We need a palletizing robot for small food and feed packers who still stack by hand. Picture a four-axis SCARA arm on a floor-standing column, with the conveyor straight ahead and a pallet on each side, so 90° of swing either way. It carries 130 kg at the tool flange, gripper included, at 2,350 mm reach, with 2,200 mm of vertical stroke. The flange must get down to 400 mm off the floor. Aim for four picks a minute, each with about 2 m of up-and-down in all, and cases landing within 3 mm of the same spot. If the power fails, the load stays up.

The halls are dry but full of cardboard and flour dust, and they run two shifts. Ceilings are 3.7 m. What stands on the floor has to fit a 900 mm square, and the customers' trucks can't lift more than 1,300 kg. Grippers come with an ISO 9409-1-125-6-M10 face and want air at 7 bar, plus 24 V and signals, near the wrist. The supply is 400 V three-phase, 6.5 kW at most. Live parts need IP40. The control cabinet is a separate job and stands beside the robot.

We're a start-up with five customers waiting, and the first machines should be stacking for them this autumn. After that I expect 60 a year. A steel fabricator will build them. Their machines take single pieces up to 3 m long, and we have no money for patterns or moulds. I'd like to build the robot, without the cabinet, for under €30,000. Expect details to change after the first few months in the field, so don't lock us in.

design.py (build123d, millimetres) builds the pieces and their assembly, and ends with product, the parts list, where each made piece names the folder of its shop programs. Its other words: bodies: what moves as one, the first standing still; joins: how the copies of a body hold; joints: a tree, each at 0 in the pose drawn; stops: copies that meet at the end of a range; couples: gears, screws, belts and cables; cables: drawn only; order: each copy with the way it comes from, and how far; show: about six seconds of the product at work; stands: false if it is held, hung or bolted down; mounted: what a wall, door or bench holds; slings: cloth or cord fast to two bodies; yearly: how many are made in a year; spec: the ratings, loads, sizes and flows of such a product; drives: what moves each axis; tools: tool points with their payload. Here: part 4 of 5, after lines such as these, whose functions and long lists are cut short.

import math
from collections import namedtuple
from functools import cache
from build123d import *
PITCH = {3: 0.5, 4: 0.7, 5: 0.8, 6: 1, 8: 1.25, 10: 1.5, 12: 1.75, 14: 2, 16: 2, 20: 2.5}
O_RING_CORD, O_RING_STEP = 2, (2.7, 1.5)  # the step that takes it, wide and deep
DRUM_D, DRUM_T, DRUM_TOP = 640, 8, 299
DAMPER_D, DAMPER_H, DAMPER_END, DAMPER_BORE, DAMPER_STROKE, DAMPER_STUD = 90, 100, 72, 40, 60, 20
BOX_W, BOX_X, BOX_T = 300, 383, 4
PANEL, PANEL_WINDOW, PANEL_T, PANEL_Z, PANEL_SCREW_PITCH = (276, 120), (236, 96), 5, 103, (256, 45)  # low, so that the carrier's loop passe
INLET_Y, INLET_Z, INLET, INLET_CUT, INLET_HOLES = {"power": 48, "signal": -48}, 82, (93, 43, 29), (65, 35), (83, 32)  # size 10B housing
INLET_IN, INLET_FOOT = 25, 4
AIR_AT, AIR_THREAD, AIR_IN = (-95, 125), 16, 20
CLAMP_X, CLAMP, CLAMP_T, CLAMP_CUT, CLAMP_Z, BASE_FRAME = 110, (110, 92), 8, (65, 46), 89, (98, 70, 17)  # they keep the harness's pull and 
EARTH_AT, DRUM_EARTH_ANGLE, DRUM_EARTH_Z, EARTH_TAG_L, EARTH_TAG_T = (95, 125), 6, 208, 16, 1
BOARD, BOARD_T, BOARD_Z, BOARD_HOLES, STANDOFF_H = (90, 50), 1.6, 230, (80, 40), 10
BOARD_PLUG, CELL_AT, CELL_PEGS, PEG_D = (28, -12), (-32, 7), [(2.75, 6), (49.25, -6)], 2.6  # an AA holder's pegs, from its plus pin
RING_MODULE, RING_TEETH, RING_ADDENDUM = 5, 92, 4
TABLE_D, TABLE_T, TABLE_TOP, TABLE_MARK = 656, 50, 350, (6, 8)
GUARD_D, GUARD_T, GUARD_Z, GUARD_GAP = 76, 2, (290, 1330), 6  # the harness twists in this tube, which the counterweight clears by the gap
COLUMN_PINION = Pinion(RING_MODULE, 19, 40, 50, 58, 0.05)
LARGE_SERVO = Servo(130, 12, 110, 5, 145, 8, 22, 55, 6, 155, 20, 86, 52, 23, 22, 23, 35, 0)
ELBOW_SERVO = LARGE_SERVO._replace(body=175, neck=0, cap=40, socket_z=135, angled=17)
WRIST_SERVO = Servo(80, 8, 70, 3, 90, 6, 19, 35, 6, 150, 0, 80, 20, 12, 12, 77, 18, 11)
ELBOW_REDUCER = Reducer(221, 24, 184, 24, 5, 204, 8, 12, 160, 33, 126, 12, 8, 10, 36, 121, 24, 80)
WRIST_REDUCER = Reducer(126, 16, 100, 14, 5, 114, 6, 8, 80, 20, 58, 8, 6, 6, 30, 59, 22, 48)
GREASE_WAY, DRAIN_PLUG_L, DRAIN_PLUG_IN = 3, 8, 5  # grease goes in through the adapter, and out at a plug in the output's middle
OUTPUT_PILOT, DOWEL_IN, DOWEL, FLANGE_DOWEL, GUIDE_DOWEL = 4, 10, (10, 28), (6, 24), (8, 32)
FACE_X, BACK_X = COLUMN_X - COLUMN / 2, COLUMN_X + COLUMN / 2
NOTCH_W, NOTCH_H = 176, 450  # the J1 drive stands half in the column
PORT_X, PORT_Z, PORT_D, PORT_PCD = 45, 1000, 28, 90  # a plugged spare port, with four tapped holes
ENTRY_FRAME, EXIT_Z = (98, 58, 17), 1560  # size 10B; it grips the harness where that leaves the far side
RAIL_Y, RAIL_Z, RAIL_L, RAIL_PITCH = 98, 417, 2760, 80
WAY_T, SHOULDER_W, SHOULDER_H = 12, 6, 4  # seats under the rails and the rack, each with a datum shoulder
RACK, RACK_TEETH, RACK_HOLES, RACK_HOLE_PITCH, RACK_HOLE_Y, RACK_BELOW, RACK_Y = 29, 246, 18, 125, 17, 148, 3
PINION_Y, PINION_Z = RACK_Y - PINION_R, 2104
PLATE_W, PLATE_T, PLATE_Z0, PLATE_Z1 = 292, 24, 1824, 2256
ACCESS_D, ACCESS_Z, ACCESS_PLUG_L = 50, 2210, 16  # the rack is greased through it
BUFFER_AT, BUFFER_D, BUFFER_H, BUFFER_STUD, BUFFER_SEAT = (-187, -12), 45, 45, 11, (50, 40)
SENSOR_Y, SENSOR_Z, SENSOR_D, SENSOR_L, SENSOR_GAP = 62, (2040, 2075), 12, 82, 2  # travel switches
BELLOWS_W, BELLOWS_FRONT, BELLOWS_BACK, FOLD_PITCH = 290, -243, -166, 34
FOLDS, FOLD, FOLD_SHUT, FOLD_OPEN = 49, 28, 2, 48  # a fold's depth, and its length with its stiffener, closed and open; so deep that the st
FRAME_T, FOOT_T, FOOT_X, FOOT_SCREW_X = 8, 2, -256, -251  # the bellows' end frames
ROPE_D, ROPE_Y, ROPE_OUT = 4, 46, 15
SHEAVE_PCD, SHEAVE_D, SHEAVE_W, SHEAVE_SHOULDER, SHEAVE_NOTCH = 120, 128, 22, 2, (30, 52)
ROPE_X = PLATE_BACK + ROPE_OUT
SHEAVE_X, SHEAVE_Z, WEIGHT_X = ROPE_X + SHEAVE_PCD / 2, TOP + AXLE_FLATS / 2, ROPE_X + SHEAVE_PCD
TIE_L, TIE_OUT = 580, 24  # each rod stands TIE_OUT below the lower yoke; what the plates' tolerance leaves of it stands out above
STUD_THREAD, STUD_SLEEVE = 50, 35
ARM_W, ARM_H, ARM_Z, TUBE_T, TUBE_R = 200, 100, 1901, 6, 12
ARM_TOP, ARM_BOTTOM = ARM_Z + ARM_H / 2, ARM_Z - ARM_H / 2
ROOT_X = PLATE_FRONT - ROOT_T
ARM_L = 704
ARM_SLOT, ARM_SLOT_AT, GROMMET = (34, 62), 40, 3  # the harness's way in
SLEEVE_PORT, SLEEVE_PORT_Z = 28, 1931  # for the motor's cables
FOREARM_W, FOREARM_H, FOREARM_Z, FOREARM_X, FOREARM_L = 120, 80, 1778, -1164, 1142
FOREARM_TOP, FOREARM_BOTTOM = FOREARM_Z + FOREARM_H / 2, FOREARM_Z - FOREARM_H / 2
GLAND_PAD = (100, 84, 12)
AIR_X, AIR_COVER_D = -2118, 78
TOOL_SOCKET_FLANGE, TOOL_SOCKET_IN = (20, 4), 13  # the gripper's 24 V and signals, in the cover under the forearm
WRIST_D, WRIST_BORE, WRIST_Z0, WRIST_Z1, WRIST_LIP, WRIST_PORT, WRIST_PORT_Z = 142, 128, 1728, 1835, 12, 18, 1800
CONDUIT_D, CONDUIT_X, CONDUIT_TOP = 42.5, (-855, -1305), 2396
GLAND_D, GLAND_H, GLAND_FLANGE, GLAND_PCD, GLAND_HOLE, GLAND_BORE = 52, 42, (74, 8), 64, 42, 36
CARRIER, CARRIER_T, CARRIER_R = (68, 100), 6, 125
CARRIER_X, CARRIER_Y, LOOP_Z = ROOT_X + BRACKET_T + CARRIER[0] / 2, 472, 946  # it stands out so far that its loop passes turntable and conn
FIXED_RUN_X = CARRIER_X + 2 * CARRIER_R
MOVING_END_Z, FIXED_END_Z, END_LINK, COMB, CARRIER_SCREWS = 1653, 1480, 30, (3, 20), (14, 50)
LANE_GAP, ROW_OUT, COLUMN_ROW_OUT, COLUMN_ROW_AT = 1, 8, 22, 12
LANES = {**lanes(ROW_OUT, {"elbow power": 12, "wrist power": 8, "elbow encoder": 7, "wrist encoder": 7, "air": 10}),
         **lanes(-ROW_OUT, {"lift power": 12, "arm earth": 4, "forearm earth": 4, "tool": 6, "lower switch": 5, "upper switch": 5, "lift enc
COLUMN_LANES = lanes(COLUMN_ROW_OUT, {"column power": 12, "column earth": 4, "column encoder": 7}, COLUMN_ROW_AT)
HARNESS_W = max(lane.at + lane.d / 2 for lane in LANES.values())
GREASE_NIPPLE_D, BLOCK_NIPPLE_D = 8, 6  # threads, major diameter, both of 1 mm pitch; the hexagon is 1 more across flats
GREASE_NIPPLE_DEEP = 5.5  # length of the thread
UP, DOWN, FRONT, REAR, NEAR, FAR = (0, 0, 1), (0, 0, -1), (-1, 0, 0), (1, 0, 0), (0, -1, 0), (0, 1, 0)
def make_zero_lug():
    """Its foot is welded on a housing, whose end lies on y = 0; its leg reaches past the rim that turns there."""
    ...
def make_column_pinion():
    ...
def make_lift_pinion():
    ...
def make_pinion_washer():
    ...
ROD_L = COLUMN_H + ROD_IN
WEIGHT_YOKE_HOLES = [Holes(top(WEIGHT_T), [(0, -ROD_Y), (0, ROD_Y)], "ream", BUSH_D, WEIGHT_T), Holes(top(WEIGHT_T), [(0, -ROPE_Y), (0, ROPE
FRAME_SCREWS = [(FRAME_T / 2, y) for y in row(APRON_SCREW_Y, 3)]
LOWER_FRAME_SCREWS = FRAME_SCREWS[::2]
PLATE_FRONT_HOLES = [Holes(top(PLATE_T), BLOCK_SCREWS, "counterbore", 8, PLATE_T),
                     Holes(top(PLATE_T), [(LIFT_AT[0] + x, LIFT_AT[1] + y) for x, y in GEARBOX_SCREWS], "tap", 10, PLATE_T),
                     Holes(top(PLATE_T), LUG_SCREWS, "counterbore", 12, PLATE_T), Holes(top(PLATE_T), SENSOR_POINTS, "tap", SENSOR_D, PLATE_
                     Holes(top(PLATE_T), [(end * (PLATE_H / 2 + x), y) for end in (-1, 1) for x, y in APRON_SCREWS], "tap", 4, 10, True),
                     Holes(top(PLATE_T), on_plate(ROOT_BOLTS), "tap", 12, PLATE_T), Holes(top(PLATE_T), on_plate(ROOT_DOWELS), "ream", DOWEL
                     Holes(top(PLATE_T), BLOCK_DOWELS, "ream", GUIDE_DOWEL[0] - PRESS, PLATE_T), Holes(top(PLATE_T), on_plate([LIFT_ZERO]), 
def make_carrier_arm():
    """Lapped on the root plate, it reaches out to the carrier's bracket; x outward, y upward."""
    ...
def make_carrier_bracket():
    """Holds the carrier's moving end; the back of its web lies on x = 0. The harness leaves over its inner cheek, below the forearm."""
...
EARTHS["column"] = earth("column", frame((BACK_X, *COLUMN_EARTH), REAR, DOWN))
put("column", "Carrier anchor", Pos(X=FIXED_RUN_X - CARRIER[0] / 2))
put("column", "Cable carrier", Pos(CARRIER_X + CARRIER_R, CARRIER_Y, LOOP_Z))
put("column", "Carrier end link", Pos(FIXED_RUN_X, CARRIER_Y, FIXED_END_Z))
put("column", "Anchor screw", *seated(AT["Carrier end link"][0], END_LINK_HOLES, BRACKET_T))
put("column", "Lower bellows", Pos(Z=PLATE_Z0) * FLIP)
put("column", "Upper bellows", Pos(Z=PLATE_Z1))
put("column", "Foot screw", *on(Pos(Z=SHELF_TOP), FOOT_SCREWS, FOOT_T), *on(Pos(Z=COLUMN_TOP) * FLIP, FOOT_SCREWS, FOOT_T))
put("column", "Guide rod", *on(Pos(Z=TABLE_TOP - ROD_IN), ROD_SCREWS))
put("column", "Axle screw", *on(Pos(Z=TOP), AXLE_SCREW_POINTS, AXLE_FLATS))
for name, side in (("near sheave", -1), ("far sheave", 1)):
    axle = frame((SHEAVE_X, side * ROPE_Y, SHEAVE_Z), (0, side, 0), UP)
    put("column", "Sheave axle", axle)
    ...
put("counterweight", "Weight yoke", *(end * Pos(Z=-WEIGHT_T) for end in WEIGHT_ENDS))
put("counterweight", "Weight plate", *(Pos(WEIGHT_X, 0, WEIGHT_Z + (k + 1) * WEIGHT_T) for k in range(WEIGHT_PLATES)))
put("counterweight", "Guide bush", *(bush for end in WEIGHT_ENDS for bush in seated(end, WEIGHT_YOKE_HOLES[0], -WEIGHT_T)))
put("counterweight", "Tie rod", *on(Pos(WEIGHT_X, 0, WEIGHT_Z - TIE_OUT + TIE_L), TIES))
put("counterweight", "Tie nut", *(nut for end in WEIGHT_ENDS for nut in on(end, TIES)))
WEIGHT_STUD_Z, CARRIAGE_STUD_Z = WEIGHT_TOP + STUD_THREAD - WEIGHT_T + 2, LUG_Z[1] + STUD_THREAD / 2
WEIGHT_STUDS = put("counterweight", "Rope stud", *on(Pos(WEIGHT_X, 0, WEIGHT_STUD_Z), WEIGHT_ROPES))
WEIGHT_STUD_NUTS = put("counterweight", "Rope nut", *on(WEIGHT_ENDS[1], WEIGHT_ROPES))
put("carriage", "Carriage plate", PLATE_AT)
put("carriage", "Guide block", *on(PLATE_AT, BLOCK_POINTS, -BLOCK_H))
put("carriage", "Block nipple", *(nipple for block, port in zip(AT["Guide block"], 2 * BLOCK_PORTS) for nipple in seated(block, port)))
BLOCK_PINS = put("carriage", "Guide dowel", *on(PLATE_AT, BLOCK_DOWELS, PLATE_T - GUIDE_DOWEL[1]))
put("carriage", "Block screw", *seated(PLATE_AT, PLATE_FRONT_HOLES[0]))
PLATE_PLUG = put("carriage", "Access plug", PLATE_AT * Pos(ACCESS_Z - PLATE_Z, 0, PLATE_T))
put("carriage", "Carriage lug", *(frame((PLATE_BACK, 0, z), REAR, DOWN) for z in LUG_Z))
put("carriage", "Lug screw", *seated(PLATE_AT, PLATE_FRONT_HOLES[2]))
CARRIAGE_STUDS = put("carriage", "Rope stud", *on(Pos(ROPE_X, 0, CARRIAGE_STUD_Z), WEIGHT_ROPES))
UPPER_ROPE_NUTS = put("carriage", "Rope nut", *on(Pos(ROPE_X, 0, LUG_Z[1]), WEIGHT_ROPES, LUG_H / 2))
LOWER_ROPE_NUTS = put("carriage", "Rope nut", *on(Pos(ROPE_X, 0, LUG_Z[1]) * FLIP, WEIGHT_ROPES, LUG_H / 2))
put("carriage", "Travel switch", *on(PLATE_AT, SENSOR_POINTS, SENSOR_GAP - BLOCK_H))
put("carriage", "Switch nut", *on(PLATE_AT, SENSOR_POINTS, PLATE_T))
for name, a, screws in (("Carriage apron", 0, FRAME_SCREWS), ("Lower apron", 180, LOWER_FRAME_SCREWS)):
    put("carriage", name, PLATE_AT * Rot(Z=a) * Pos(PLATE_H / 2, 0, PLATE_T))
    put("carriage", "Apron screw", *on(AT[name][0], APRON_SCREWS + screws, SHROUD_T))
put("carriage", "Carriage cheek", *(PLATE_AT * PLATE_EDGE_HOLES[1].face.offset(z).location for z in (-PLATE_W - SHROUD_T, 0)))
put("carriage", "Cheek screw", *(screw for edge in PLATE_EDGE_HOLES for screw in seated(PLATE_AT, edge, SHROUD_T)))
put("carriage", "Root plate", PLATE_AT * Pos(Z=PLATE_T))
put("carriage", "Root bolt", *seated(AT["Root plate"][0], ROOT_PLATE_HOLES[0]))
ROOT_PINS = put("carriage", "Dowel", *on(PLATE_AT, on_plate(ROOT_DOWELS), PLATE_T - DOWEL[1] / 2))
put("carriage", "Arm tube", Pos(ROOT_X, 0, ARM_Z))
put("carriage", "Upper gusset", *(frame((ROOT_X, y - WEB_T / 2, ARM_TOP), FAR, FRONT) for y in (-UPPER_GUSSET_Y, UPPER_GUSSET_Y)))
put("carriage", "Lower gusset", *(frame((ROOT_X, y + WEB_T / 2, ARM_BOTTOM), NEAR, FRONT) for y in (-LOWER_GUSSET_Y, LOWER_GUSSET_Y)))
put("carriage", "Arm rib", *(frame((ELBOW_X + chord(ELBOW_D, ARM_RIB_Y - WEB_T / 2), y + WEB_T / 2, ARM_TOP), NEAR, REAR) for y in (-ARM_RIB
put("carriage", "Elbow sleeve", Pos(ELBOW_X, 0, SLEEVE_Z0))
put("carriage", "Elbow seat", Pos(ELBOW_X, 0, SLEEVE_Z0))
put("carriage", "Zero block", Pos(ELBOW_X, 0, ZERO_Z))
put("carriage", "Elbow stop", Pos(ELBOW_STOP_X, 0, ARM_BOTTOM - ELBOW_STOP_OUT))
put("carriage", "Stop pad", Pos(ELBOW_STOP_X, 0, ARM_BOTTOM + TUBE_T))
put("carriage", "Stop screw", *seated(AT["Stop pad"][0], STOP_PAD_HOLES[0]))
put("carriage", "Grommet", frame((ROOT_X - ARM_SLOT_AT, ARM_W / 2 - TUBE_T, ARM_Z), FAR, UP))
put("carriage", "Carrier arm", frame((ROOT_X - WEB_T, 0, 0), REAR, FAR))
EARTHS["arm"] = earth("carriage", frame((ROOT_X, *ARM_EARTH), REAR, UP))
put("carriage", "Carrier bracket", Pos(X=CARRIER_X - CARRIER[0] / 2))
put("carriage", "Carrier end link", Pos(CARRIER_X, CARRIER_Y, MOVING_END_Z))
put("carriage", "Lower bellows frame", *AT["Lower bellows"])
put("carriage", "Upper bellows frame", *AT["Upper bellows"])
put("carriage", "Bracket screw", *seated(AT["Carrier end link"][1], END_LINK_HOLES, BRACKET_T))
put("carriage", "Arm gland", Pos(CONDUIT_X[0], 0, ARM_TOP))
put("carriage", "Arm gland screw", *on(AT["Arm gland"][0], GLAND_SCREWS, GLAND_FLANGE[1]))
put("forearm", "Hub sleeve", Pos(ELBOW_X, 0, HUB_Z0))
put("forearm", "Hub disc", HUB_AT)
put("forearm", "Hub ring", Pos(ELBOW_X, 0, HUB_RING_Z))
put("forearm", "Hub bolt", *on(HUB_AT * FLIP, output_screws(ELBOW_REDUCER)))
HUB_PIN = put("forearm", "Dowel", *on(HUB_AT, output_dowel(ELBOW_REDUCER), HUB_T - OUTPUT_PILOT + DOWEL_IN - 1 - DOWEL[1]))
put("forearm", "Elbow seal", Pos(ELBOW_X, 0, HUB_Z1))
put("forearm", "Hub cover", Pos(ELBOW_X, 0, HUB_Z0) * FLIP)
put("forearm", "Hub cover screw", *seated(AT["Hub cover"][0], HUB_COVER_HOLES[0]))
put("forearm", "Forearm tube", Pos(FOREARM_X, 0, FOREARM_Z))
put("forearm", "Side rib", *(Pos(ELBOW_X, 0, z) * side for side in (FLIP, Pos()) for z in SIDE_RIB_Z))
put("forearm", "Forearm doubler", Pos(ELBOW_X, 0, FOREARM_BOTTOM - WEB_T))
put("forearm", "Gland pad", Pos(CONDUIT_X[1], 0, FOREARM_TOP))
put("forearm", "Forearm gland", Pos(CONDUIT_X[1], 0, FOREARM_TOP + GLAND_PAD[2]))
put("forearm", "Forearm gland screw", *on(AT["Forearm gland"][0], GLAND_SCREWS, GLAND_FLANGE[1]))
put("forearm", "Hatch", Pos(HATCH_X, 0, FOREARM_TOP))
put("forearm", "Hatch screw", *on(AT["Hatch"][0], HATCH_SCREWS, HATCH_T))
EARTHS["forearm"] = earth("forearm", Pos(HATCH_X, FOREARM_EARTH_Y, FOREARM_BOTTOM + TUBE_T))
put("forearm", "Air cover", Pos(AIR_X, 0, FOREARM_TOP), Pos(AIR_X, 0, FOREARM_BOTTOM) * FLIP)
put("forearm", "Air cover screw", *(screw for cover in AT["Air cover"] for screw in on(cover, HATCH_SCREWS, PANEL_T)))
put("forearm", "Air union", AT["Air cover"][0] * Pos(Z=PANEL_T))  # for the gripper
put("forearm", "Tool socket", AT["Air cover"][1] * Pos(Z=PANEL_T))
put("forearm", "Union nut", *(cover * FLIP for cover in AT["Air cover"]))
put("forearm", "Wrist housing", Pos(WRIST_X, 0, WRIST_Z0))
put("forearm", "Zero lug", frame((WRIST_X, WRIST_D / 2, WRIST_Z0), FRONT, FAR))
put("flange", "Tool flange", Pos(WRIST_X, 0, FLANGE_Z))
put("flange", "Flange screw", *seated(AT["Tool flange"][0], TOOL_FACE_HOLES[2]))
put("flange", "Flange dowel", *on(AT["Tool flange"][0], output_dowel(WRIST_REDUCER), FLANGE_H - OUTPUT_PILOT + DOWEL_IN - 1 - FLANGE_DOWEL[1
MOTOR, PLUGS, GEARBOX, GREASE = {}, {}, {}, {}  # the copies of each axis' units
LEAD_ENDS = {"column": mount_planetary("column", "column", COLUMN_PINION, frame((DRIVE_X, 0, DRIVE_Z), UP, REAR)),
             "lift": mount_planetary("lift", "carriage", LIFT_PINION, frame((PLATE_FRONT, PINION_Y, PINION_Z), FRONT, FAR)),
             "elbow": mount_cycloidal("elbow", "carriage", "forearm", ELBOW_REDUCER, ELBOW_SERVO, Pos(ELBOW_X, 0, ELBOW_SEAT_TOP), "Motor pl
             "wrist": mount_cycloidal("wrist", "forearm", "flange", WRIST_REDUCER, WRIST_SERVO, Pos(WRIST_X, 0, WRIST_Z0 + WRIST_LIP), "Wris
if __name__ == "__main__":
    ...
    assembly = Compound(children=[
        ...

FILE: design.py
        AT["Carrier arm"][0] * make_carrier_arm(),  # Carrier arm-1
        AT["Carrier bracket"][0] * make_carrier_bracket(),  # Carrier bracket-1
        *[place * make_screw(*SCREWS["Bracket screw"]) for place in AT["Bracket screw"]],  # Bracket screw
        AT["Arm gland"][0] * make_conduit_gland(TUBE_T),  # Arm gland-1
        *[place * make_screw(*SCREWS["Arm gland screw"]) for place in AT["Arm gland screw"]],  # Arm gland screw
        AT["Hub sleeve"][0] * make_hub_sleeve(),  # Hub sleeve-1
        AT["Hub disc"][0] * make_hub_disc(),  # Hub disc-1
        AT["Hub ring"][0] * make_hub_ring(),  # Hub ring-1
        *[place * make_screw(*SCREWS["Hub bolt"]) for place in AT["Hub bolt"]],  # Hub bolt
        AT["Elbow seal"][0] * make_elbow_seal(),  # Elbow seal-1
        AT["Hub cover"][0] * make_hub_cover(),  # Hub cover-1
        *[place * make_screw(*SCREWS["Hub cover screw"]) for place in AT["Hub cover screw"]],  # Hub cover screw
        AT["Forearm tube"][0] * make_forearm_tube(),  # Forearm tube-1
        *[place * make_side_rib() for place in AT["Side rib"]],  # Side rib
        AT["Forearm doubler"][0] * make_forearm_doubler(),  # Forearm doubler-1
        AT["Gland pad"][0] * make_gland_pad(),  # Gland pad-1
        AT["Forearm gland"][0] * make_conduit_gland(GLAND_PAD[2] + TUBE_T),  # Forearm gland-1
        *[place * make_screw(*SCREWS["Forearm gland screw"]) for place in AT["Forearm gland screw"]],  # Forearm gland screw
        AT["Hatch"][0] * make_hatch(),  # Hatch-1
        *[place * make_screw(*SCREWS["Hatch screw"]) for place in AT["Hatch screw"]],  # Hatch screw
        *[place * make_air_cover() for place in AT["Air cover"]],  # Air cover
        AT["Tool socket"][0] * make_tool_socket(),  # Tool socket-1
        *[place * make_screw(*SCREWS["Air cover screw"]) for place in AT["Air cover screw"]],  # Air cover screw
        AT["Wrist housing"][0] * make_wrist_housing(),  # Wrist housing-1
        AT["Zero lug"][0] * make_zero_lug(),  # Zero lug-1
        AT["Tool flange"][0] * make_tool_flange(),  # Tool flange-1
        *[place * make_screw(*SCREWS["Flange screw"]) for place in AT["Flange screw"]],  # Flange screw
        AT["Flange dowel"][0] * make_dowel(*FLANGE_DOWEL),  # Flange dowel-1
        *[place * make_gearbox_case() for place in AT["Gearbox case"]],  # Gearbox case
        *[place * make_gearbox_output() for place in AT["Gearbox output"]],  # Gearbox output
        *[place * make_gearbox_input() for place in AT["Gearbox input"]],  # Gearbox input
        *[place * make_screw(*SCREWS["Column gearbox screw"]) for place in AT["Column gearbox screw"]],  # Column gearbox screw
        *[place * make_key() for place in AT["Key"]],  # Key
        AT["Column pinion"][0] * make_column_pinion(),  # Column pinion-1
        *[place * make_pinion_washer() for place in AT["Pinion washer"]],  # Pinion washer
        AT["Column pinion screw"][0] * make_screw(*SCREWS["Column pinion screw"]),  # Column pinion screw-1
        *[place * make_servo_case(LARGE_SERVO) for place in AT["Large servo case"]],  # Large servo case
        *[place * make_servo_stator(LARGE_SERVO) for place in AT["Large servo stator"]],  # Large servo stator
        *[place * make_servo_brake(LARGE_SERVO) for place in AT["Large servo brake"]],  # Large servo brake
        *[place * make_servo_encoder(LARGE_SERVO) for place in AT["Large servo encoder"]],  # Large servo encoder
        *[place * make_servo_rotor(LARGE_SERVO) for place in AT["Large servo rotor"]],  # Large servo rotor
        *[place * make_plug(LARGE_SERVO) for place in AT["Motor plug"]],  # Motor plug
        *[place * make_screw(*SCREWS["Column motor screw"]) for place in AT["Column motor screw"]],  # Column motor screw
        *[place * make_screw(*SCREWS["Lift gearbox screw"]) for place in AT["Lift gearbox screw"]],  # Lift gearbox screw
        AT["Lift pinion"][0] * make_lift_pinion(),  # Lift pinion-1
        AT["Lift pinion screw"][0] * make_screw(*SCREWS["Lift pinion screw"]),  # Lift pinion screw-1
        *[place * make_screw(*SCREWS["Lift motor screw"]) for place in AT["Lift motor screw"]],  # Lift motor screw
        AT["Elbow reducer case"][0] * make_reducer_case(ELBOW_REDUCER),  # Elbow reducer case-1
        AT["Elbow reducer output"][0] * make_reducer_output(ELBOW_REDUCER),  # Elbow reducer output-1
        AT["Elbow reducer input"][0] * make_reducer_input(ELBOW_REDUCER, ELBOW_SERVO),  # Elbow reducer input-1
        AT["Elbow adapter"][0] * make_elbow_adapter(),  # Elbow adapter-1
        *[place * make_drain_plug() for place in AT["Drain plug"]],  # Drain plug
        *[place * make_screw(*SCREWS["Elbow case screw"]) for place in AT["Elbow case screw"]],  # Elbow case screw
        AT["Elbow case O-ring"][0] * make_o_ring(ELBOW_REDUCER.spigot),  # Elbow case O-ring-1
        AT["Elbow motor O-ring"][0] * make_o_ring(ELBOW_SERVO.spigot),  # Elbow motor O-ring-1
        AT["Elbow servo case"][0] * make_servo_case(ELBOW_SERVO),  # Elbow servo case-1
        AT["Elbow servo stator"][0] * make_servo_stator(ELBOW_SERVO),  # Elbow servo stator-1
        AT["Elbow servo brake"][0] * make_servo_brake(ELBOW_SERVO),  # Elbow servo brake-1
        AT["Elbow servo encoder"][0] * make_servo_encoder(ELBOW_SERVO),  # Elbow servo encoder-1
        AT["Elbow servo rotor"][0] * make_servo_rotor(ELBOW_SERVO),  # Elbow servo rotor-1
        *[place * make_screw(*SCREWS["Elbow motor screw"]) for place in AT["Elbow motor screw"]],  # Elbow motor screw
        AT["Wrist reducer case"][0] * make_reducer_case(WRIST_REDUCER),  # Wrist reducer case-1
        AT["Wrist reducer output"][0] * make_reducer_output(WRIST_REDUCER),  # Wrist reducer output-1
        AT["Wrist reducer input"][0] * make_reducer_input(WRIST_REDUCER, WRIST_SERVO),  # Wrist reducer input-1
        AT["Wrist adapter"][0] * make_wrist_adapter(),  # Wrist adapter-1
        *[place * make_screw(*SCREWS["Wrist case screw"]) for place in AT["Wrist case screw"]],  # Wrist case screw
        AT["Wrist case O-ring"][0] * make_o_ring(WRIST_REDUCER.spigot),  # Wrist case O-ring-1
        AT["Wrist motor O-ring"][0] * make_o_ring(WRIST_SERVO.spigot),  # Wrist motor O-ring-1
        AT["Wrist servo case"][0] * make_servo_case(WRIST_SERVO),  # Wrist servo case-1
        AT["Wrist servo stator"][0] * make_servo_stator(WRIST_SERVO),  # Wrist servo stator-1
        AT["Wrist servo brake"][0] * make_servo_brake(WRIST_SERVO),  # Wrist servo brake-1
        AT["Wrist servo encoder"][0] * make_servo_encoder(WRIST_SERVO),  # Wrist servo encoder-1
        AT["Wrist servo rotor"][0] * make_servo_rotor(WRIST_SERVO),  # Wrist servo rotor-1
        *[place * make_plug(WRIST_SERVO) for place in AT["Wrist plug"]],  # Wrist plug
        *[place * make_screw(*SCREWS["Wrist motor screw"]) for place in AT["Wrist motor screw"]],  # Wrist motor screw
    ])

# ================================================================ cables
BEND, RIBBON_BEND = 40, 30  # the harness's rows bend together, about a centre RIBBON_BEND inside their inner edge
POWER_BEND = 3 * LANES["lift power"].d
CONDUIT_LANE = {"forearm earth": (FOREARM_EARTH_Y, 0), "wrist power": (-9, 0), "air": (0, 0), "wrist encoder": (9, 0), "tool": (5, -9)}  # across the arm, and out from the arch's middle line
ARM_LANE_Z, FOREARM_LANE_Z = ARM_TOP - TUBE_T - RIBBON_BEND, FOREARM_TOP + PANEL_T - AIR_IN - RIBBON_BEND
SLANT_Y = (275, 145)  # between these the arm's cables swing forward, from the carrier's bracket to the grommet
LOOP_OVER = (102, GUARD_Z[1] + 45)  # (x, z) where the column's own cables come down again behind the guard tube
INLET_X = BOX_X + PANEL_T - INLET_IN
CABLE_COLOUR = {"power": "orange rubber", "encoder": "green rubber", "switch": "black rubber", "air": "blue plastic", "earth": "yellow rubber", "tool": "grey rubber"}


def cable(d, finish, *way):
    """A cable along straight runs: way lists (body, corner, bend radius)."""
    points, through = [Vector(corner[1]) for corner in way], []
    for k, (body, _, *radius) in enumerate(way):
        before = (points[max(k, 1)] - points[max(k, 1) - 1]).normalized()
        after = (points[k + 1] - points[k]).normalized() if k + 1 < len(way) else before
        back = radius[0] * math.tan(math.radians(before.get_angle(after)) / 2) if radius else 0
        for point, heading in ((points[k] - before * back, before), (points[k] + after * back, after)):
            if not through or (point - Vector(through[-1][1])).length > 1:
                through.append([body, [round(v, 1) for v in point], [round(v, 3) for v in heading]])
    return {"d": d, "finish": finish, "through": through}


def from_the_inlet(lane, kind):
    """Through the drum's gate and the base's entry frame, to the foot of its rise up the middle of J1."""
    y, z, inlet = HARNESS_W / 2 - lane.at, INLET_Z + lane.out, INLET_Y["power" if kind in ("power", "earth") else "signal"]
    start = (INLET_X, y + inlet * (2 / 3 if lane.out > ROW_OUT else 1), min(z, INLET_Z + INLET_CUT[1] / 3)) if kind != "air" else (BOX_X + PANEL_T - AIR_IN, *AIR_AT)
    return [("base", start), ("base", (DRUM_D / 2, *start[1:]), BEND), ("base", (CLAMP_X + CLAMP[0] / 2, y, z), BEND), ("base", (lane.out, y, z), POWER_BEND + COLUMN_ROW_OUT - lane.out)]


def up_the_column(lane, kind):
    """With 1.2 m to twist in, then out of the column and round the carrier. From its bracket it runs level under the folded forearm's way, and rises to the arm's height."""
    _, at, out = lane
    middle, inner, outer, loop = HARNESS_W / 2 - at, RIBBON_BEND + at, RIBBON_BEND + HARNESS_W - at, CARRIER_R + out
    x, moving_x, y, exit_z = FIXED_RUN_X + out, CARRIER_X - out, CARRIER_Y - CARRIER[1] / 2 + CARRIER_T + at, EXIT_Z - middle
    return [*from_the_inlet(lane, kind), ("column", (out, middle, LOOP_OVER[1] + RIBBON_BEND), BEND), ("column", (x, middle, EXIT_Z - 2 * BEND), BEND),
            ("column", (x, middle, exit_z), inner), ("column", (x, y, exit_z), inner), ("column", (x, y, LOOP_Z - loop), loop), ("carriage", (moving_x, y, LOOP_Z - loop), loop),
            ("carriage", (moving_x, y, MOVING_END_Z + inner), inner), ("carriage", (moving_x, y - inner - outer, MOVING_END_Z + inner), outer), ("carriage", (moving_x, y - inner - outer, ARM_Z - middle), inner)]


def into_the_arm(lane, start, y):
    (x0, _, z), x = start, ROOT_X - ARM_SLOT_AT - lane.out / 2
    return [("carriage", corner, BEND) for corner in ((x0, SLANT_Y[0], z), (x, SLANT_Y[1], z), (x, y, z))]


def over_the_elbow(y, out=0):
    r = (CONDUIT_X[0] - CONDUIT_X[1]) / 2 + out
    return [("carriage", (CONDUIT_X[0] + out, y, CONDUIT_TOP + out), r), ("forearm", (CONDUIT_X[1] - out, y, CONDUIT_TOP + out), r)]


def tag_end(where):
    """Where an earth wire lies on its tag."""
    number = int(EARTHS[where][0][0].rpartition("-")[2])
    return tuple((AT["Earth tag"][number - 1] * Pos(EARTH_TAG_L, 0, LANES["arm earth"].d / 2)).position)

def along_the_forearm(name, end, y, z):
    r = 3 * LANES[name].d
    if name == "air":
        return [("forearm", (AIR_X, y, z), r), ("forearm", (AIR_X, y, FOREARM_TOP + PANEL_T - AIR_IN))]
    if name == "tool":
        return [("forearm", (AIR_X, y, z), r), ("forearm", (AIR_X, y, FOREARM_BOTTOM - PANEL_T + TOOL_SOCKET_IN))]
    if name == "forearm earth":
        return [("forearm", (end[0] + 3 * BEND, y, z), BEND), ("forearm", (end[0] + BEND, *end[1:]), BEND), ("forearm", end)]
    return [("forearm", (AIR_X, y, z), BEND), ("forearm", (end[0] + 2 * BEND, end[1], WRIST_PORT_Z), BEND), ("forearm", (*end[:2], WRIST_PORT_Z), r), ("forearm", end)]


def harness_cable(name):
    lane, (axis, _, kind) = LANES[name], name.rpartition(" ")
    end = tag_end(axis) if kind == "earth" else LEAD_ENDS[axis][kind == "encoder"] if axis in LEAD_ENDS else None
    trunk = up_the_column(lane, kind)
    x, _, z = start = trunk[-1][1]
    if axis == "elbow":
        way = [*into_the_arm(lane, start, 2 * end[1]), ("carriage", (CONDUIT_X[0], 1.5 * end[1], SLEEVE_PORT_Z), BEND), ("carriage", (*end[:2], SLEEVE_PORT_Z), POWER_BEND), ("carriage", end)]
    elif axis == "arm":
        way = [("carriage", (x, SLANT_Y[0], z), BEND), ("carriage", (*end[:2], z), RIBBON_BEND), ("carriage", end)]
    elif name in CONDUIT_LANE:
        y, out = CONDUIT_LANE[name]
        way = [*into_the_arm(lane, start, y), ("carriage", (ROOT_X - ARM_L / 2, y, ARM_LANE_Z + out), BEND), ("carriage", (CONDUIT_X[0] + out, y, ARM_LANE_Z + out), RIBBON_BEND - out), *over_the_elbow(y, out),
               ("forearm", (CONDUIT_X[1] - out, y, FOREARM_LANE_Z + out), RIBBON_BEND - out), *along_the_forearm(name, end, y, FOREARM_LANE_Z + out)]
    else:  # up the carriage's far side
        y = PLATE_W / 2 + ROW_OUT + lane.at
        way = [("carriage", (x, y, z), RIBBON_BEND + HARNESS_W - lane.at)]
        if end:
            way += [("carriage", (x, y, min(end[2], PINION_Z)), BEND), ("carriage", (end[0], y, end[2]), BEND), ("carriage", end)]
        else:
            z, tail, r = SENSOR_Z[axis == "upper"], FACE_X - WAY_T - SENSOR_GAP - SENSOR_L, BEND / 2
            way += [("carriage", (x, y, z), r), ("carriage", (tail - r - 5, y, z), r), ("carriage", (tail - r - 5, SENSOR_Y, z), r), ("carriage", (tail, SENSOR_Y, z))]
    return cable(lane.d, CABLE_COLOUR[kind], *trunk, *way)


def column_cable(name):
    """Up the guard tube with the rest, down behind it, and out through the drive's notch to a plug or tag under the rear cover."""
    lane, kind, (x, over), notch = COLUMN_LANES[name], name.split()[1], LOOP_OVER, TABLE_TOP + NOTCH_H
    y = HARNESS_W / 2 - lane.at
    way = [("column", (lane.out, y, over), POWER_BEND), ("column", (x, y, over), POWER_BEND)]
    if kind == "earth":
        end, z, r = tag_end("column"), notch - BEND / 2, 3 * lane.d
        way += [("column", (x, y, notch + 2 * BEND), BEND), ("column", (x, end[1], z), r), ("column", (*end[:2], z), r)]
    else:
        end, side, r = LEAD_ENDS["column"][kind == "encoder"], math.copysign(1, y), POWER_BEND
        beside, z = side * (NOTCH_W / 2 - 12), end[2] + side * BEND
        way += [("column", (x, y, notch + 4 * BEND), BEND), ("column", (x, beside, notch), BEND), ("column", (x, beside, z), BEND), ("column", (end[0] + r, beside, z), r), ("column", (end[0] + r, *end[1:]), r)]
    return cable(lane.d, CABLE_COLOUR[kind], *from_the_inlet(lane, kind), *way, ("column", end))


def rope(y):
    r = SHEAVE_PCD / 2
    return cable(ROPE_D, "zinc steel", ("carriage", (ROPE_X, y, CARRIAGE_STUD_Z + STUD_SLEEVE)), ("column", (ROPE_X, y, SHEAVE_Z + r), r), ("column", (WEIGHT_X, y, SHEAVE_Z + r), r),
                 ("counterweight", (WEIGHT_X, y, WEIGHT_STUD_Z + STUD_SLEEVE)))


def in_the_box(finish, start, *by):
    """A lead from start, by these (y, z) corners, to the back of an inlet."""
    x, start = INLET_X - BEND / 2, tuple(start.position)
    return cable(4, finish, ("base", start), *(("base", (x, *corner), 12) for corner in (start[1:], *by)), ("base", (INLET_X, *by[-1])))


LEAD_Z, SLACK_Y, SLACK_Z = INLET_Z + 15, BOX_W / 2 - 25, (245, 165)  # the battery's lead has 200 to spare, for its cover to come off
CABLES = [*map(harness_cable, LANES), *map(column_cable, COLUMN_LANES), rope(-ROPE_Y), rope(ROPE_Y),
          cable(CONDUIT_D, "black plastic", ("carriage", (CONDUIT_X[0], 0, ARM_TOP + GLAND_FLANGE[1])), *over_the_elbow(0), ("forearm", (CONDUIT_X[1], 0, FOREARM_TOP + GLAND_PAD[2] + GLAND_FLANGE[1]))),
          in_the_box("red rubber", BOARD_AT * Pos(*BOARD_PLUG, BOARD_T + 2), *((-SLACK_Y, z) for z in SLACK_Z), *((INLET_Y["signal"] + HARNESS_W / 2, z) for z in (SLACK_Z[1], LEAD_Z))),
          *(in_the_box(CABLE_COLOUR["earth"], tag * Pos(EARTH_TAG_L, 0, EARTH_TAG_T), (INLET_Y["power"] + side * (INLET_CUT[0] / 2 - 4), LEAD_Z)) for tag, side in zip(AT["Earth tag"], (1, -1)))]

# ================================================================ pieces
GREY, BLACK, BRIGHT, S235 = "#c9ccd1 paint", "#2e2e2c paint", "steel", "mild steel S235"
MADE = {
    (S235, BLACK): ["Floor plate", "Foot pad", "Drum", "Drum rib", "Stop rib", "Clamp plate", "Base zero lug", "Bearing seat", "Connector box", "Box lid", "Connector plate", "Battery cover",
                    "Weight plate", "Weight yoke"],
    (S235, GREY): ["Turntable", "Guard tube", "Near column half", "Far column half", "Column hatch", "Foot gusset", "Rail seat", "Rack seat", "Buffer seat", "Switch dog", "Bellows shelf", "Cap cheek", "Cap front",
                   "Hoist boss", "Carrier anchor", "Carriage plate", "Root plate", "Arm tube", "Upper gusset", "Lower gusset", "Arm rib", "Elbow sleeve", "Elbow seat", "Zero block",
                   "Carrier arm", "Carrier bracket", "Hub sleeve", "Hub disc", "Hub ring", "Hub cover", "Forearm tube", "Side rib", "Forearm doubler", "Gland pad", "Hatch", "Air cover", "Wrist housing", "Zero lug"],
    ("structural steel S355", GREY): ["Top plate", "Stop pin", "Stop pad"],
    ("steel DC01", GREY): ["Sheave hood", "Cover back", "Cover side", "Carriage cheek", "Carriage apron", "Lower apron"],
    ("steel C45", "blackened steel"): ["Sheave", "Sheave axle", "Carriage lug", "Pinion washer", "Eccentric bush", "Elbow adapter", "Wrist adapter", "Tool flange"],
    ("steel C45", BRIGHT): ["Guide rod"],
    ("alloy steel 42CrMo4", GREY): ["Elbow stop"],
    ("case-hardening steel 16MnCr5", BRIGHT): ["Column pinion", "Lift pinion"],
    ("FR4", "green"): ["Battery board"],
}


def thread(male, d, start, end, pitch=None):
    return {"male": male, "d": d, "pitch": pitch or PITCH[d], "from": list(start), "to": list(end)}


def tapped(*sets):
    return [thread(False, h.size, h.face.from_local_coords((x, y, 0)), h.face.from_local_coords((x, y, -h.depth)), h.pitch) for h in sets for x, y in h.points]


def stud(d, length, pitch=None):
    return [thread(True, d, (0, 0, 0), (0, 0, -length), pitch)]


def unit(name, material, finish, grams, threads=None):
    return {"bought": name, "material": material, "finish": finish, "grams": grams, **({"threads": threads} if threads else {})}


def servo_pieces(piece, name, servo, grams):
    sockets = [thread(True, servo.socket, s.origin, s.origin + s.z_dir * servo.plug / 3, 1) for s in sockets_of(servo)]
    parts = (("case", "aluminium", BLACK, 0.28), ("stator", "electrical steel", "copper", 0.34), ("rotor", "steel", BRIGHT, 0.22), ("brake", "steel", "zinc steel", 0.11), ("encoder", "aluminium", BLACK, 0.05))
    return {f"{piece} {part}": unit(name, material, finish, round(grams * share), sockets if part == "case" else None) for part, material, finish, share in parts}


def reducer_pieces(piece, name, reducer, grams):
    return {f"{piece} case": unit(name, "steel", "blackened steel", grams[0]), f"{piece} output": unit(name, "steel", BRIGHT, grams[1], tapped(*output_holes(reducer))), f"{piece} input": unit(name, "steel", BRIGHT, grams[2])}


def bellows_pieces(piece, screws):
    ends = FRAME_T + FOOT_T
    name = f"{piece.lower()}: folding way cover of coated fabric with end frames, {BELLOWS_W} wide, {FOLDS} folds {FOLD} deep, {FOLDS * FOLD_SHUT + ends} long closed and {FOLDS * FOLD_OPEN + ends} open"
    return {piece: unit(name, "fabric", "#262624 fabric", 1200), f"{piece} frame": unit(name, "aluminium", BLACK, 250, tapped(frame_holes(screws)))}


def plug_piece(name, servo, grams):
    return unit(name, "zinc", "black plastic", grams, [thread(False, servo.socket, (0, 0, 1), (0, 0, servo.plug / 3), 1)])


PLANNED = {"Weight yoke": {"threads": tapped(WEIGHT_YOKE_HOLES[1])}, "Carriage plate": {"threads": tapped(PLATE_FRONT_HOLES[3])}, "Base zero lug": {"folder": "zero_lug"}}
SLEWING_RING = "crossed roller slewing bearing 614 x 452 x 56, preloaded, with lip seals and 92 internal teeth of module 5"
PLANETARY = "planetary gearbox 30:1, size 140, 300 N m rated, 530 N m peak, 3 arcmin of backlash, sealed"
GUIDE = f"profile rail size 35, {RAIL_L} long"
CHAIN = "closed energy chain 68 x 100, bend radius 125, with steel end links and strain relief combs"
GLAND = f"flanged swivel gland for {CONDUIT_D} mm corrugated conduit"
SERVO = "at 3000 rpm, with thermal protector, shaft seal, multi-turn absolute encoder and 24 V spring brake"
BOUGHT = {
    "Slewing inner ring": unit(SLEWING_RING, "alloy steel 42CrMo4", BRIGHT, 23000), "Slewing outer ring": unit(SLEWING_RING, "alloy steel 42CrMo4", BRIGHT, 21000, tapped(OUTER_RING_HOLES)),
    **servo_pieces("Large servo", f"AC servo motor 130 frame, 400 V, 3 kW, 9.55 N m {SERVO} of 16 N m", LARGE_SERVO, 12500),
    **servo_pieces("Elbow servo", f"AC servo motor 130 frame with angled sockets, 400 V, 3 kW, 9.55 N m {SERVO} of 20 N m", ELBOW_SERVO, 12500),
    **servo_pieces("Wrist servo", f"AC servo motor 80 frame with angled sockets, 400 V, 750 W, 2.39 N m {SERVO}", WRIST_SERVO, 3600),
    "Gearbox case": unit(PLANETARY, "steel", GREY, 8500, tapped(GEARBOX_TOP_HOLES)), "Gearbox output": unit(PLANETARY, "steel", BRIGHT, 3800, tapped(SHAFT_END_HOLE)), "Gearbox input": unit(PLANETARY, "steel", BRIGHT, 400),
    **reducer_pieces("Elbow reducer", "cycloidal reducer 121:1, 1225 N m rated, 3060 N m peak, with angular-contact bearings for 3430 N m of tilt (6860 momentary) and a lip seal", ELBOW_REDUCER, (4500, 9100, 300)),
    **reducer_pieces("Wrist reducer", "cycloidal reducer 59:1, 167 N m rated, with angular-contact bearings for 780 N m of tilt and a lip seal", WRIST_REDUCER, (1200, 1550, 140)),
    "Key": unit("parallel key DIN6885 A 12 x 8 x 45, steel C45", "steel C45", BRIGHT, 32),
    "Rail": unit(GUIDE, "bearing steel", "ground steel", 17400), "Guide block": unit("linear guide carriage size 35, low, 49.5 kN", "bearing steel", "ground steel", 1250, tapped(BLOCK_TOP_HOLES, *BLOCK_PORTS)),
    "Rack": unit(f"rack module 3, 29 x 29, {RACK_TEETH} teeth, hardened and ground", "steel C45", "ground steel", 13200),
    "Sheave bearing inner ring": {"bought": "BEARING 6204"}, "Sheave bearing outer ring": {"bought": "BEARING 6204"},
    "Circlip": unit("shaft circlip DIN 471 20 x 1.2, groove 19 x 1.3", "spring steel", "blackened spring steel", 1.3) | {"flexible": True},
    "Bore circlip": unit("bore circlip DIN 472 47 x 1.75, groove 49.5 x 1.85", "spring steel", "blackened spring steel", 6.5) | {"flexible": True},
    "Guide bush": unit("flanged sintered bush 25 x 32 x 20, flange 39 x 3.5", "sintered bronze", "bronze", 50),
    "Tie rod": {"bought": f"ROD M16x{TIE_L}"}, "Tie nut": {"bought": "ISO7040 M16"}, "Rope nut": {"bought": "ISO4032 M8"}, "Switch nut": {"bought": "ISO4035 M12x1"}, "Union nut": {"bought": "ISO4035 M16x1"},
    "Dowel": {"bought": "ISO2338 {}x{}".format(*DOWEL)}, "Flange dowel": {"bought": "ISO2338 {}x{}".format(*FLANGE_DOWEL)}, "Guide dowel": {"bought": "ISO2338 {}x{}".format(*GUIDE_DOWEL)},
    "Rope stud": unit("swaged stud M8 on 4 mm steel wire rope, 10 kN", "stainless steel 316", "stainless steel", 35, stud(8, STUD_THREAD)),
    "Buffer": unit(f"solid polyurethane buffer {BUFFER_D} x {BUFFER_H}, 95 Shore A, 3 kN/mm, with steel cap and M8 stud", "TPU", "black rubber", 130, stud(8, BUFFER_STUD)),
    "Swing damper": unit(f"co-polyester profile damper {DAMPER_D} x {DAMPER_H} for emergency stops, 3000 J in {DAMPER_STROKE} mm, with M12 screw", "TPE", "black plastic", 450, stud(12, DAMPER_STUD)),
    "Eye bolt": unit("swivel hoist eye M20, 2300 kg in any direction", "alloy steel 42CrMo4", GREY, 470, stud(20, 30)),
    "Grease nipple": unit("grease nipple M8x1, DIN 71412 A, straight", "zinc steel", "zinc steel", 4.4, stud(GREASE_NIPPLE_D, GREASE_NIPPLE_DEEP, 1)),
    "Block nipple": unit("grease nipple M6x1, DIN 71412 A, straight", "zinc steel", "zinc steel", 3.1, stud(BLOCK_NIPPLE_D, GREASE_NIPPLE_DEEP)),
    "Drain plug": unit("hexagon socket pipe plug DIN 906 M8x1", "zinc steel", "zinc steel", 2.5, stud(GREASE_NIPPLE_D, DRAIN_PLUG_L, 1)),
    "Travel switch": unit("inductive proximity sensor M12, 24 V, 4 mm, normally closed", "brass", "nickel", 45, [thread(True, SENSOR_D, (0, 0, 0), (0, 0, SENSOR_L), 1)]),
    **bellows_pieces("Lower bellows", LOWER_FRAME_SCREWS), **bellows_pieces("Upper bellows", FRAME_SCREWS),
    "Cable carrier": unit(CHAIN, "PA6-GF30", "#2e2e2c plastic", 3160), "Carrier end link": unit(CHAIN, "steel", BLACK, 450, tapped(END_LINK_HOLES)),
    "Entry frame": unit("split cable entry frame 10B with strain relief inserts", "PA6-GF30", "black plastic", 90),
    "Base entry frame": unit("split cable entry frame 10B, three rows, with strain relief inserts", "PA6-GF30", "black plastic", 110),
    "Guard bush": unit(f"push-in cable protection bush for a {GUARD_D} x {GUARD_T} tube", "PA6", "black plastic", 14),
    "Port plug": unit(f"ribbed blanking plug for a {PORT_D} mm hole", "rubber EPDM", "black rubber", 3), "Access plug": unit(f"ribbed blanking plug for a {ACCESS_D} mm hole", "rubber EPDM", "#9a9da2 rubber", 11),
    "Arm gland": unit(f"{GLAND}, black", "PA6", "black plastic", 45), "Forearm gland": unit(f"{GLAND}, grey", "PA6", "#c9ccd1 plastic", 45),
    "Grommet": unit("slot grommet 62 x 34 for a 6 mm wall", "rubber EPDM", "black rubber", 10),
    "Elbow seal": unit("V-ring seal for a 234 mm collar", "rubber NBR", "black rubber", 55),
    **{f"{axis} {where} O-ring": {"bought": f"ORING {bore}x{O_RING_CORD}"} for axis, reducer, servo in (("Elbow", ELBOW_REDUCER, ELBOW_SERVO), ("Wrist", WRIST_REDUCER, WRIST_SERVO))
       for where, bore in (("case", reducer.spigot), ("motor", servo.spigot))},
    "Motor plug": plug_piece("keyed circular plug M23, 630 V, 28 A", LARGE_SERVO, 70), "Wrist plug": plug_piece("keyed circular plug M12, 630 V, 12 A", WRIST_SERVO, 12),
    "Power inlet": unit("keyed heavy-duty connector 10B, 24 pins and earth, 500 V, 16 A, bulkhead", "aluminium", "dark grey paint", 210),
    "Signal inlet": unit("keyed heavy-duty connector 10B, 42 pins, 24 V, bulkhead", "aluminium", "dark grey paint", 200),
    "Air union": unit("push-in bulkhead union M16x1, 10 mm tube, 10 bar", "brass", "nickel", 30, stud(AIR_THREAD, AIR_IN, 1)),
    "Tool socket": unit("keyed bulkhead socket M12, 12 poles, 24 V, with M16x1 neck", "brass", "nickel", 22, stud(AIR_THREAD, TOOL_SOCKET_IN, 1)),
    "Earth tag": unit("toothed ring tag M5, 4 mm2", "copper", "tin", 1),
    "Standoff": unit("male-female hexagon standoff M3 x 10 + 4, brass", "brass", "brass", 2, stud(3, PANEL_T - 1) + [thread(False, 3, (0, 0, STANDOFF_H), (0, 0, STANDOFF_H - 6))]),
    **{name: {"bought": "{} M{}x{}".format(*size)} for name, size in SCREWS.items()},
}


def each(*pieces):
    return [f"{name}-{k + 1}" for name in pieces for k in range(len(AT[name]))]


def halves(name):
    """A piece's copies, first half and second half: near and far, or lower and upper."""
    return each(name)[:len(AT[name]) // 2], each(name)[len(AT[name]) // 2:]


def weld(copies, *onto):
    return [[copy, other, "weld"] for copy in copies for other in onto]


# MAG fillet welds; the column's two seams are butt welds, ground flush, and the hub disc has a bevel weld. Each weldment is stress relieved and straightened.
# The seats of bearings, rails and reducers are then cut true on a boring mill; their programs hold each piece by itself
WELDS = [
    *weld(each("Foot pad", "Drum", "Clamp plate"), "Floor plate-1"), *weld(each("Drum rib", "Stop rib"), "Floor plate-1", "Bearing seat-1"), *weld(each("Bearing seat", "Base zero lug"), "Drum-1"),
    *weld(each("Connector box"), "Floor plate-1", "Drum-1"), *weld(each("Box lid"), "Connector box-1"),
    *weld(each("Near column half", "Far column half", "Stop pin", "Guard tube", "Foot gusset", "Bellows shelf"), "Turntable-1"), *weld(each("Near column half"), "Far column half-1"),
    *(seam for side, half in enumerate(each("Near column half", "Far column half")) for name in ("Foot gusset", "Rail seat", "Cap cheek", "Hoist boss") for seam in weld(halves(name)[side], half)),
    *weld(each("Rack seat", "Carrier anchor"), "Far column half-1"), *weld(each("Buffer seat"), "Near column half-1", "Far column half-1"),
    *weld(each("Cover side"), "Cover back-1"),
    *weld(each("Root plate", "Elbow sleeve", "Upper gusset", "Lower gusset", "Arm rib", "Stop pad"), "Arm tube-1"),
    *weld(each("Upper gusset", "Lower gusset", "Carrier arm"), "Root plate-1"), *weld(["Lower gusset-2", "Carrier bracket-1"], "Carrier arm-1"), *weld(each("Elbow seat", "Zero block", "Arm rib"), "Elbow sleeve-1"),
    *weld(each("Hub sleeve", "Wrist housing", "Side rib", "Forearm doubler", "Gland pad"), "Forearm tube-1"), *weld(each("Hub disc", "Hub ring", "Side rib", "Forearm doubler"), "Hub sleeve-1"),
    *weld(each("Zero lug"), "Wrist housing-1"),
]
PRESSED = [*([bush, yoke, "press"] for bushes, yoke in zip(halves("Guide bush"), each("Weight yoke")) for bush in bushes),
           *([ring, sheave, "press"] for ring, sheave in zip(each("Sheave bearing outer ring"), each("Sheave"))),
           *([gear, shaft, "press"] for gear, shaft in zip(each("Column pinion", "Lift pinion"), each("Gearbox output"))), *([pin, seat, "press"] for pin, seat in zip(RACK_PINS, each("Rack seat"))),
           *([copy, seat, "press"] for seat, copies in {"Root plate-1": ROOT_PINS, "Hub disc-1": HUB_PIN, "Tool flange-1": each("Flange dowel"), "Carriage plate-1": BLOCK_PINS + PLATE_PLUG,
                                                        "Near column half-1": each("Port plug"), "Turntable-1": TABLE_PLUGS, "Guard tube-1": each("Guard bush")}.items() for copy in copies)]
BONDED = [[f"{name}-1", f"{name} frame-1", "glue"] for name in ("Lower bellows", "Upper bellows")]


# ================================================================ order of assembly
def fit(copies, way=UP, travel=30):
    return {"put": each(copies) if isinstance(copies, str) else copies, "from": list(way), "travel": travel}


def first(copies):
    return {"put": each(copies) if isinstance(copies, str) else copies}


def group(name, *steps):
    return {"group": name, "steps": list(steps)}


def along_axis(copies, travel):
    """Steps that bring each copy in along its own z."""
    ways = {}
    for copy in each(copies) if isinstance(copies, str) else copies:
        name, _, number = copy.rpartition("-")
        ways.setdefault(tuple(round(v, 4) + 0 for v in Plane(AT[name][int(number) - 1]).z_dir), []).append(copy)
    return [fit(names, way, travel) for way, names in ways.items()]


def tighten(*names):
    return [step for name in names for step in along_axis(name, SCREWS[name][2] + 15)]

def both_sides(name, travel=40):
    return [fit(copies, way, travel) for copies, way in zip(halves(name), (NEAR, FAR))]


def geared_pinion(axis, k, key_way, out):
    name = axis.capitalize()
    return group(f"{axis} gearbox", first(GEARBOX[axis]), fit([f"Key-{k}"], key_way, 15), fit(f"{name} pinion", out, 60), fit([f"Pinion washer-{k}"], out), *tighten(f"{name} pinion screw"))


def servo_on_reducer(axis, servo, travel):
    """The leads are drawn up through the housing's ports first; their plugs go on last, above its rim."""
    name, (nipple, drain) = axis.capitalize(), GREASE[axis]
    return [fit(GEARBOX[axis], UP, travel), fit(drain, DOWN), fit(f"{name} case O-ring", UP, travel), fit(f"{name} adapter", UP, travel), *tighten(f"{name} case screw"), fit(nipple, UP, travel),
            fit(f"{name} motor O-ring", UP, travel), fit(MOTOR[axis], UP, travel), *tighten(f"{name} motor screw"), *plug_in(axis, servo)]


def plug_in(axis, servo):
    if servo.angled:
        return [{"put": [plug], "path": [[0, 0, -math.ceil(servo.plug / 3)], [0, side * (servo.socket + 4), 0], [0, 0, servo.body]]} for plug, side in zip(PLUGS[axis], (-1, 1))]
    return along_axis(PLUGS[axis], servo.plug / 3)


def earthed(where):
    return [step for copies in EARTHS[where] for step in along_axis(copies, 20)]


def sheave(k, out):
    inward = tuple(-v for v in out)
    return group(f"sheave {k}", first([f"Sheave-{k}"]), fit([f"Sheave bearing inner ring-{k}", f"Sheave bearing outer ring-{k}"], out), fit([f"Bore circlip-{k}"], out), fit([f"Sheave axle-{k}"], out, 60),
                 fit([f"Circlip-{2 * k - 1}"], inward, 40), fit([f"Circlip-{2 * k}"], out, 40)), fit([f"@sheave {k}"], UP, 80)


ORDER = [
    first("Floor plate"), fit("Foot pad", DOWN), fit(each("Drum rib", "Stop rib", "Clamp plate")), fit("Drum", UP, 200), fit("Bearing seat", UP, 100), fit("Connector box", UP, 280), fit("Box lid"), fit("Base zero lug", FAR),
    group("column", first("Turntable"), fit("Stop pin", DOWN, 60), fit("Guard tube", UP, 70), fit("Near column half", NEAR, 100), fit("Far column half", FAR, 100),
          *both_sides("Foot gusset"), *both_sides("Hoist boss"), *both_sides("Cap cheek"), fit(each("Rail seat", "Rack seat", "Bellows shelf"), FRONT, 200), fit("Buffer seat", FRONT, 120), fit("Carrier anchor", FAR),
          *along_axis("Eye bolt", 40), fit(["Guard bush-1"], DOWN), fit(["Guard bush-2"], UP, 2000), fit("Rail", FRONT, 40), *tighten("Rail screw"), fit(RACK_PINS, FRONT), fit("Rack", FRONT, 40), *tighten("Rack screw"),
          *along_axis("Buffer", 30), fit("Switch dog", FRONT), *tighten("Dog screw"), fit("Port plug", NEAR), fit("Entry frame", FAR), *along_axis(EXIT_SCREWS, 40), *earthed("column")),
    *along_axis("Swing damper", 25), fit("Base entry frame", UP, 250), *along_axis(CLAMP_SCREWS, 40), fit(each("Slewing inner ring", "Slewing outer ring"), UP, 70), *tighten("Ring bolt"),
    fit(["@column"], UP, 200), *(fit(bolts, UP, 70) for bolts in halves("Table bolt")), fit(TABLE_GREASE + TABLE_PLUGS), {"put": each("Eccentric bush"), "path": [[0, 0, 50], [250, 0, 0]]},
    geared_pinion("column", 1, REAR, DOWN), {"put": ["@column gearbox"], "path": [[0, 0, 130], [250, 0, 0]]}, *tighten("Column gearbox screw"),
    {"put": MOTOR["column"], "path": [[0, 0, 65], [250, 0, 0]]}, fit("Column motor screw", UP, 200), *plug_in("column", LARGE_SERVO),
    *(fit(blocks, UP, 1500) for blocks in halves("Guide block")), *along_axis("Block nipple", 20),
    group("carriage", first("Carriage plate"), fit(BLOCK_PINS, REAR), fit("Carriage lug", REAR), *tighten("Lug screw"), fit(UPPER_ROPE_NUTS), fit(CARRIAGE_STUDS, UP, 60), fit(LOWER_ROPE_NUTS, DOWN),
          fit("Travel switch", FRONT, 80), fit("Switch nut", FRONT), fit(PLATE_PLUG, FRONT)),
    fit(["@carriage"], FRONT, 120), *tighten("Block screw"),
    geared_pinion("lift", 2, FAR, REAR), fit(["@lift gearbox"], FRONT, 100), *tighten("Lift gearbox screw"), fit(MOTOR["lift"], FRONT, 70), *tighten("Lift motor screw"), *plug_in("lift", LARGE_SERVO),
    group("counterweight", first(["Weight yoke-1"]), *(fit([plate]) for plate in each("Weight plate")), fit(["Weight yoke-2"]), *along_axis("Guide bush", 30), fit("Tie rod", UP, TIE_L + 10),
          *along_axis("Tie nut", 30), fit(WEIGHT_STUD_NUTS), fit(WEIGHT_STUDS, UP, 40)),
    fit("Guide rod", UP, ROD_L + 10), fit(["@counterweight"], UP, 2000), fit("Top plate", UP, 80), *tighten("Top screw"),
    *sheave(1, NEAR), *sheave(2, FAR), *tighten("Axle screw"), fit("Sheave hood", UP, 90), *tighten("Hood screw"),
    *(fit(each(name, f"{name} frame"), FRONT, 120) for name in ("Lower bellows", "Upper bellows")), *tighten("Foot screw"), fit(each("Carriage apron", "Lower apron"), FRONT), *tighten("Apron screw"),
    *both_sides("Carriage cheek"), *tighten("Cheek screw"), fit("Cap front", FRONT), *tighten("Cap screw"),
    group("arm", first("Arm tube"), fit("Stop pad", FRONT, 150), fit("Root plate", REAR), fit("Elbow sleeve", FRONT, 80), fit("Elbow seat", DOWN),
          fit(each("Upper gusset", "Arm rib"), UP, 80), fit("Lower gusset", DOWN, 80), fit("Zero block", FRONT), fit("Carrier arm", FAR, 60), fit("Carrier bracket", REAR),
          fit(ROOT_PINS, REAR), fit("Grommet", FAR), fit("Elbow stop", DOWN, 60), fit("Stop screw", UP, 70), *earthed("arm")),
    fit(["@arm"], FRONT, 100), fit("Root bolt", FRONT, 400),
    *servo_on_reducer("elbow", ELBOW_SERVO, 190),
    group("forearm", first("Forearm tube"), fit("Hub sleeve", REAR), fit("Hub disc"), fit("Hub ring", DOWN, 50), fit("Wrist housing", FRONT, 50), fit("Zero lug", FAR), *both_sides("Side rib", 80),
          fit("Forearm doubler", DOWN, 50), fit("Gland pad"), fit(HUB_PIN), fit("Elbow seal"), *servo_on_reducer("wrist", WRIST_SERVO, 130),
          group("flange", first("Tool flange"), fit("Flange dowel")), fit(["@flange"], DOWN, 50), *tighten("Flange screw")),
    fit(["@forearm"], DOWN), *tighten("Hub bolt"), fit("Hub cover", DOWN), *tighten("Hub cover screw"),
    {"put": each("Cable carrier", "Carrier end link"), "path": [[0, 0, -130], [0, 130, 0]]}, *tighten("Anchor screw", "Bracket screw"),
    {"put": EARTHS["forearm"][0], "path": [[0, -FOREARM_EARTH_Y, 10], [0, 0, FOREARM_H]]}, fit(EARTHS["forearm"][1], UP, FOREARM_H + 10),
    group("air outlet", first(["Air cover-1"]), fit(["Air union-2"]), fit(["Union nut-2"], DOWN)), fit(["@air outlet"]),
    group("tool outlet", first(["Air cover-2"]), fit("Tool socket", DOWN), fit(["Union nut-3"])), fit(["@tool outlet"], DOWN),
    fit(each("Arm gland", "Forearm gland", "Hatch"), UP, 60), fit("Column hatch", FAR), *tighten("Arm gland screw", "Forearm gland screw", "Hatch screw", "Air cover screw"),
    {"put": ["Earth tag-2"], "path": [[15, 0, 20], [60, 0, 0]]}, *tighten("Drum earth screw"),
    group("connector panel", first("Connector plate"), fit(each("Power inlet", "Signal inlet") + ["Air union-1"], REAR, 40), *tighten("Inlet screw"), fit(["Union nut-1"], FRONT), *earthed("panel")),
    group("battery", first("Battery cover"), fit("Standoff", FRONT), fit("Battery board", FRONT), *tighten("Board screw")),
    fit(["@connector panel"], REAR, 40), fit(["@battery"], REAR, 40), *tighten("Panel screw"),
    group("rear cover", first("Cover back"), *both_sides("Cover side")), fit(["@rear cover"], REAR, 200), *tighten("Cover screw"),
]

RING_RATIO = RING_TEETH / COLUMN_PINION.teeth
AIR_MOUTHS = [(union * Pos(0, 0, PANEL_T)).position for union in AT["Air union"]]


def hinge(name, carrier, moves, at, axis=UP, swing=None):
    return {"name": name, "type": "hinge", "on": carrier, "moves": moves, "at": list(at), "axis": list(axis), **({"range": [-swing, swing]} if swing else {})}


def drive(joint, axis, rated, peak, speed):
    return {"joint": joint, "by": [MOTOR[axis][0], MOTOR[axis][-1]], "rated": rated, "peak": peak, "speed": speed, "brake": True}


def geared(axis, output, ratio):
    return {"follows": f"{axis} rotor", "drive": output, "ratio": ratio, "between": [GEARBOX[axis][2], GEARBOX[axis][1]], "unit": True}


def lift(height):
    return {"J2": height, **{sheave: round(math.degrees(2 * height / SHEAVE_PCD), 1) for sheave in ("near sheave", "far sheave")}}


product = {
    "name": "Column-mounted SCARA palletizer, 130 kg, 2350 mm reach",
    "yearly": 60,
    "pieces": {**{name: {"folder": name.lower().replace(" ", "_"), "material": material, "finish": finish, **PLANNED.get(name, {})} for (material, finish), names in MADE.items() for name in names}, **BOUGHT},
    "bodies": BODIES,
    "joins": WELDS + PRESSED + BONDED,
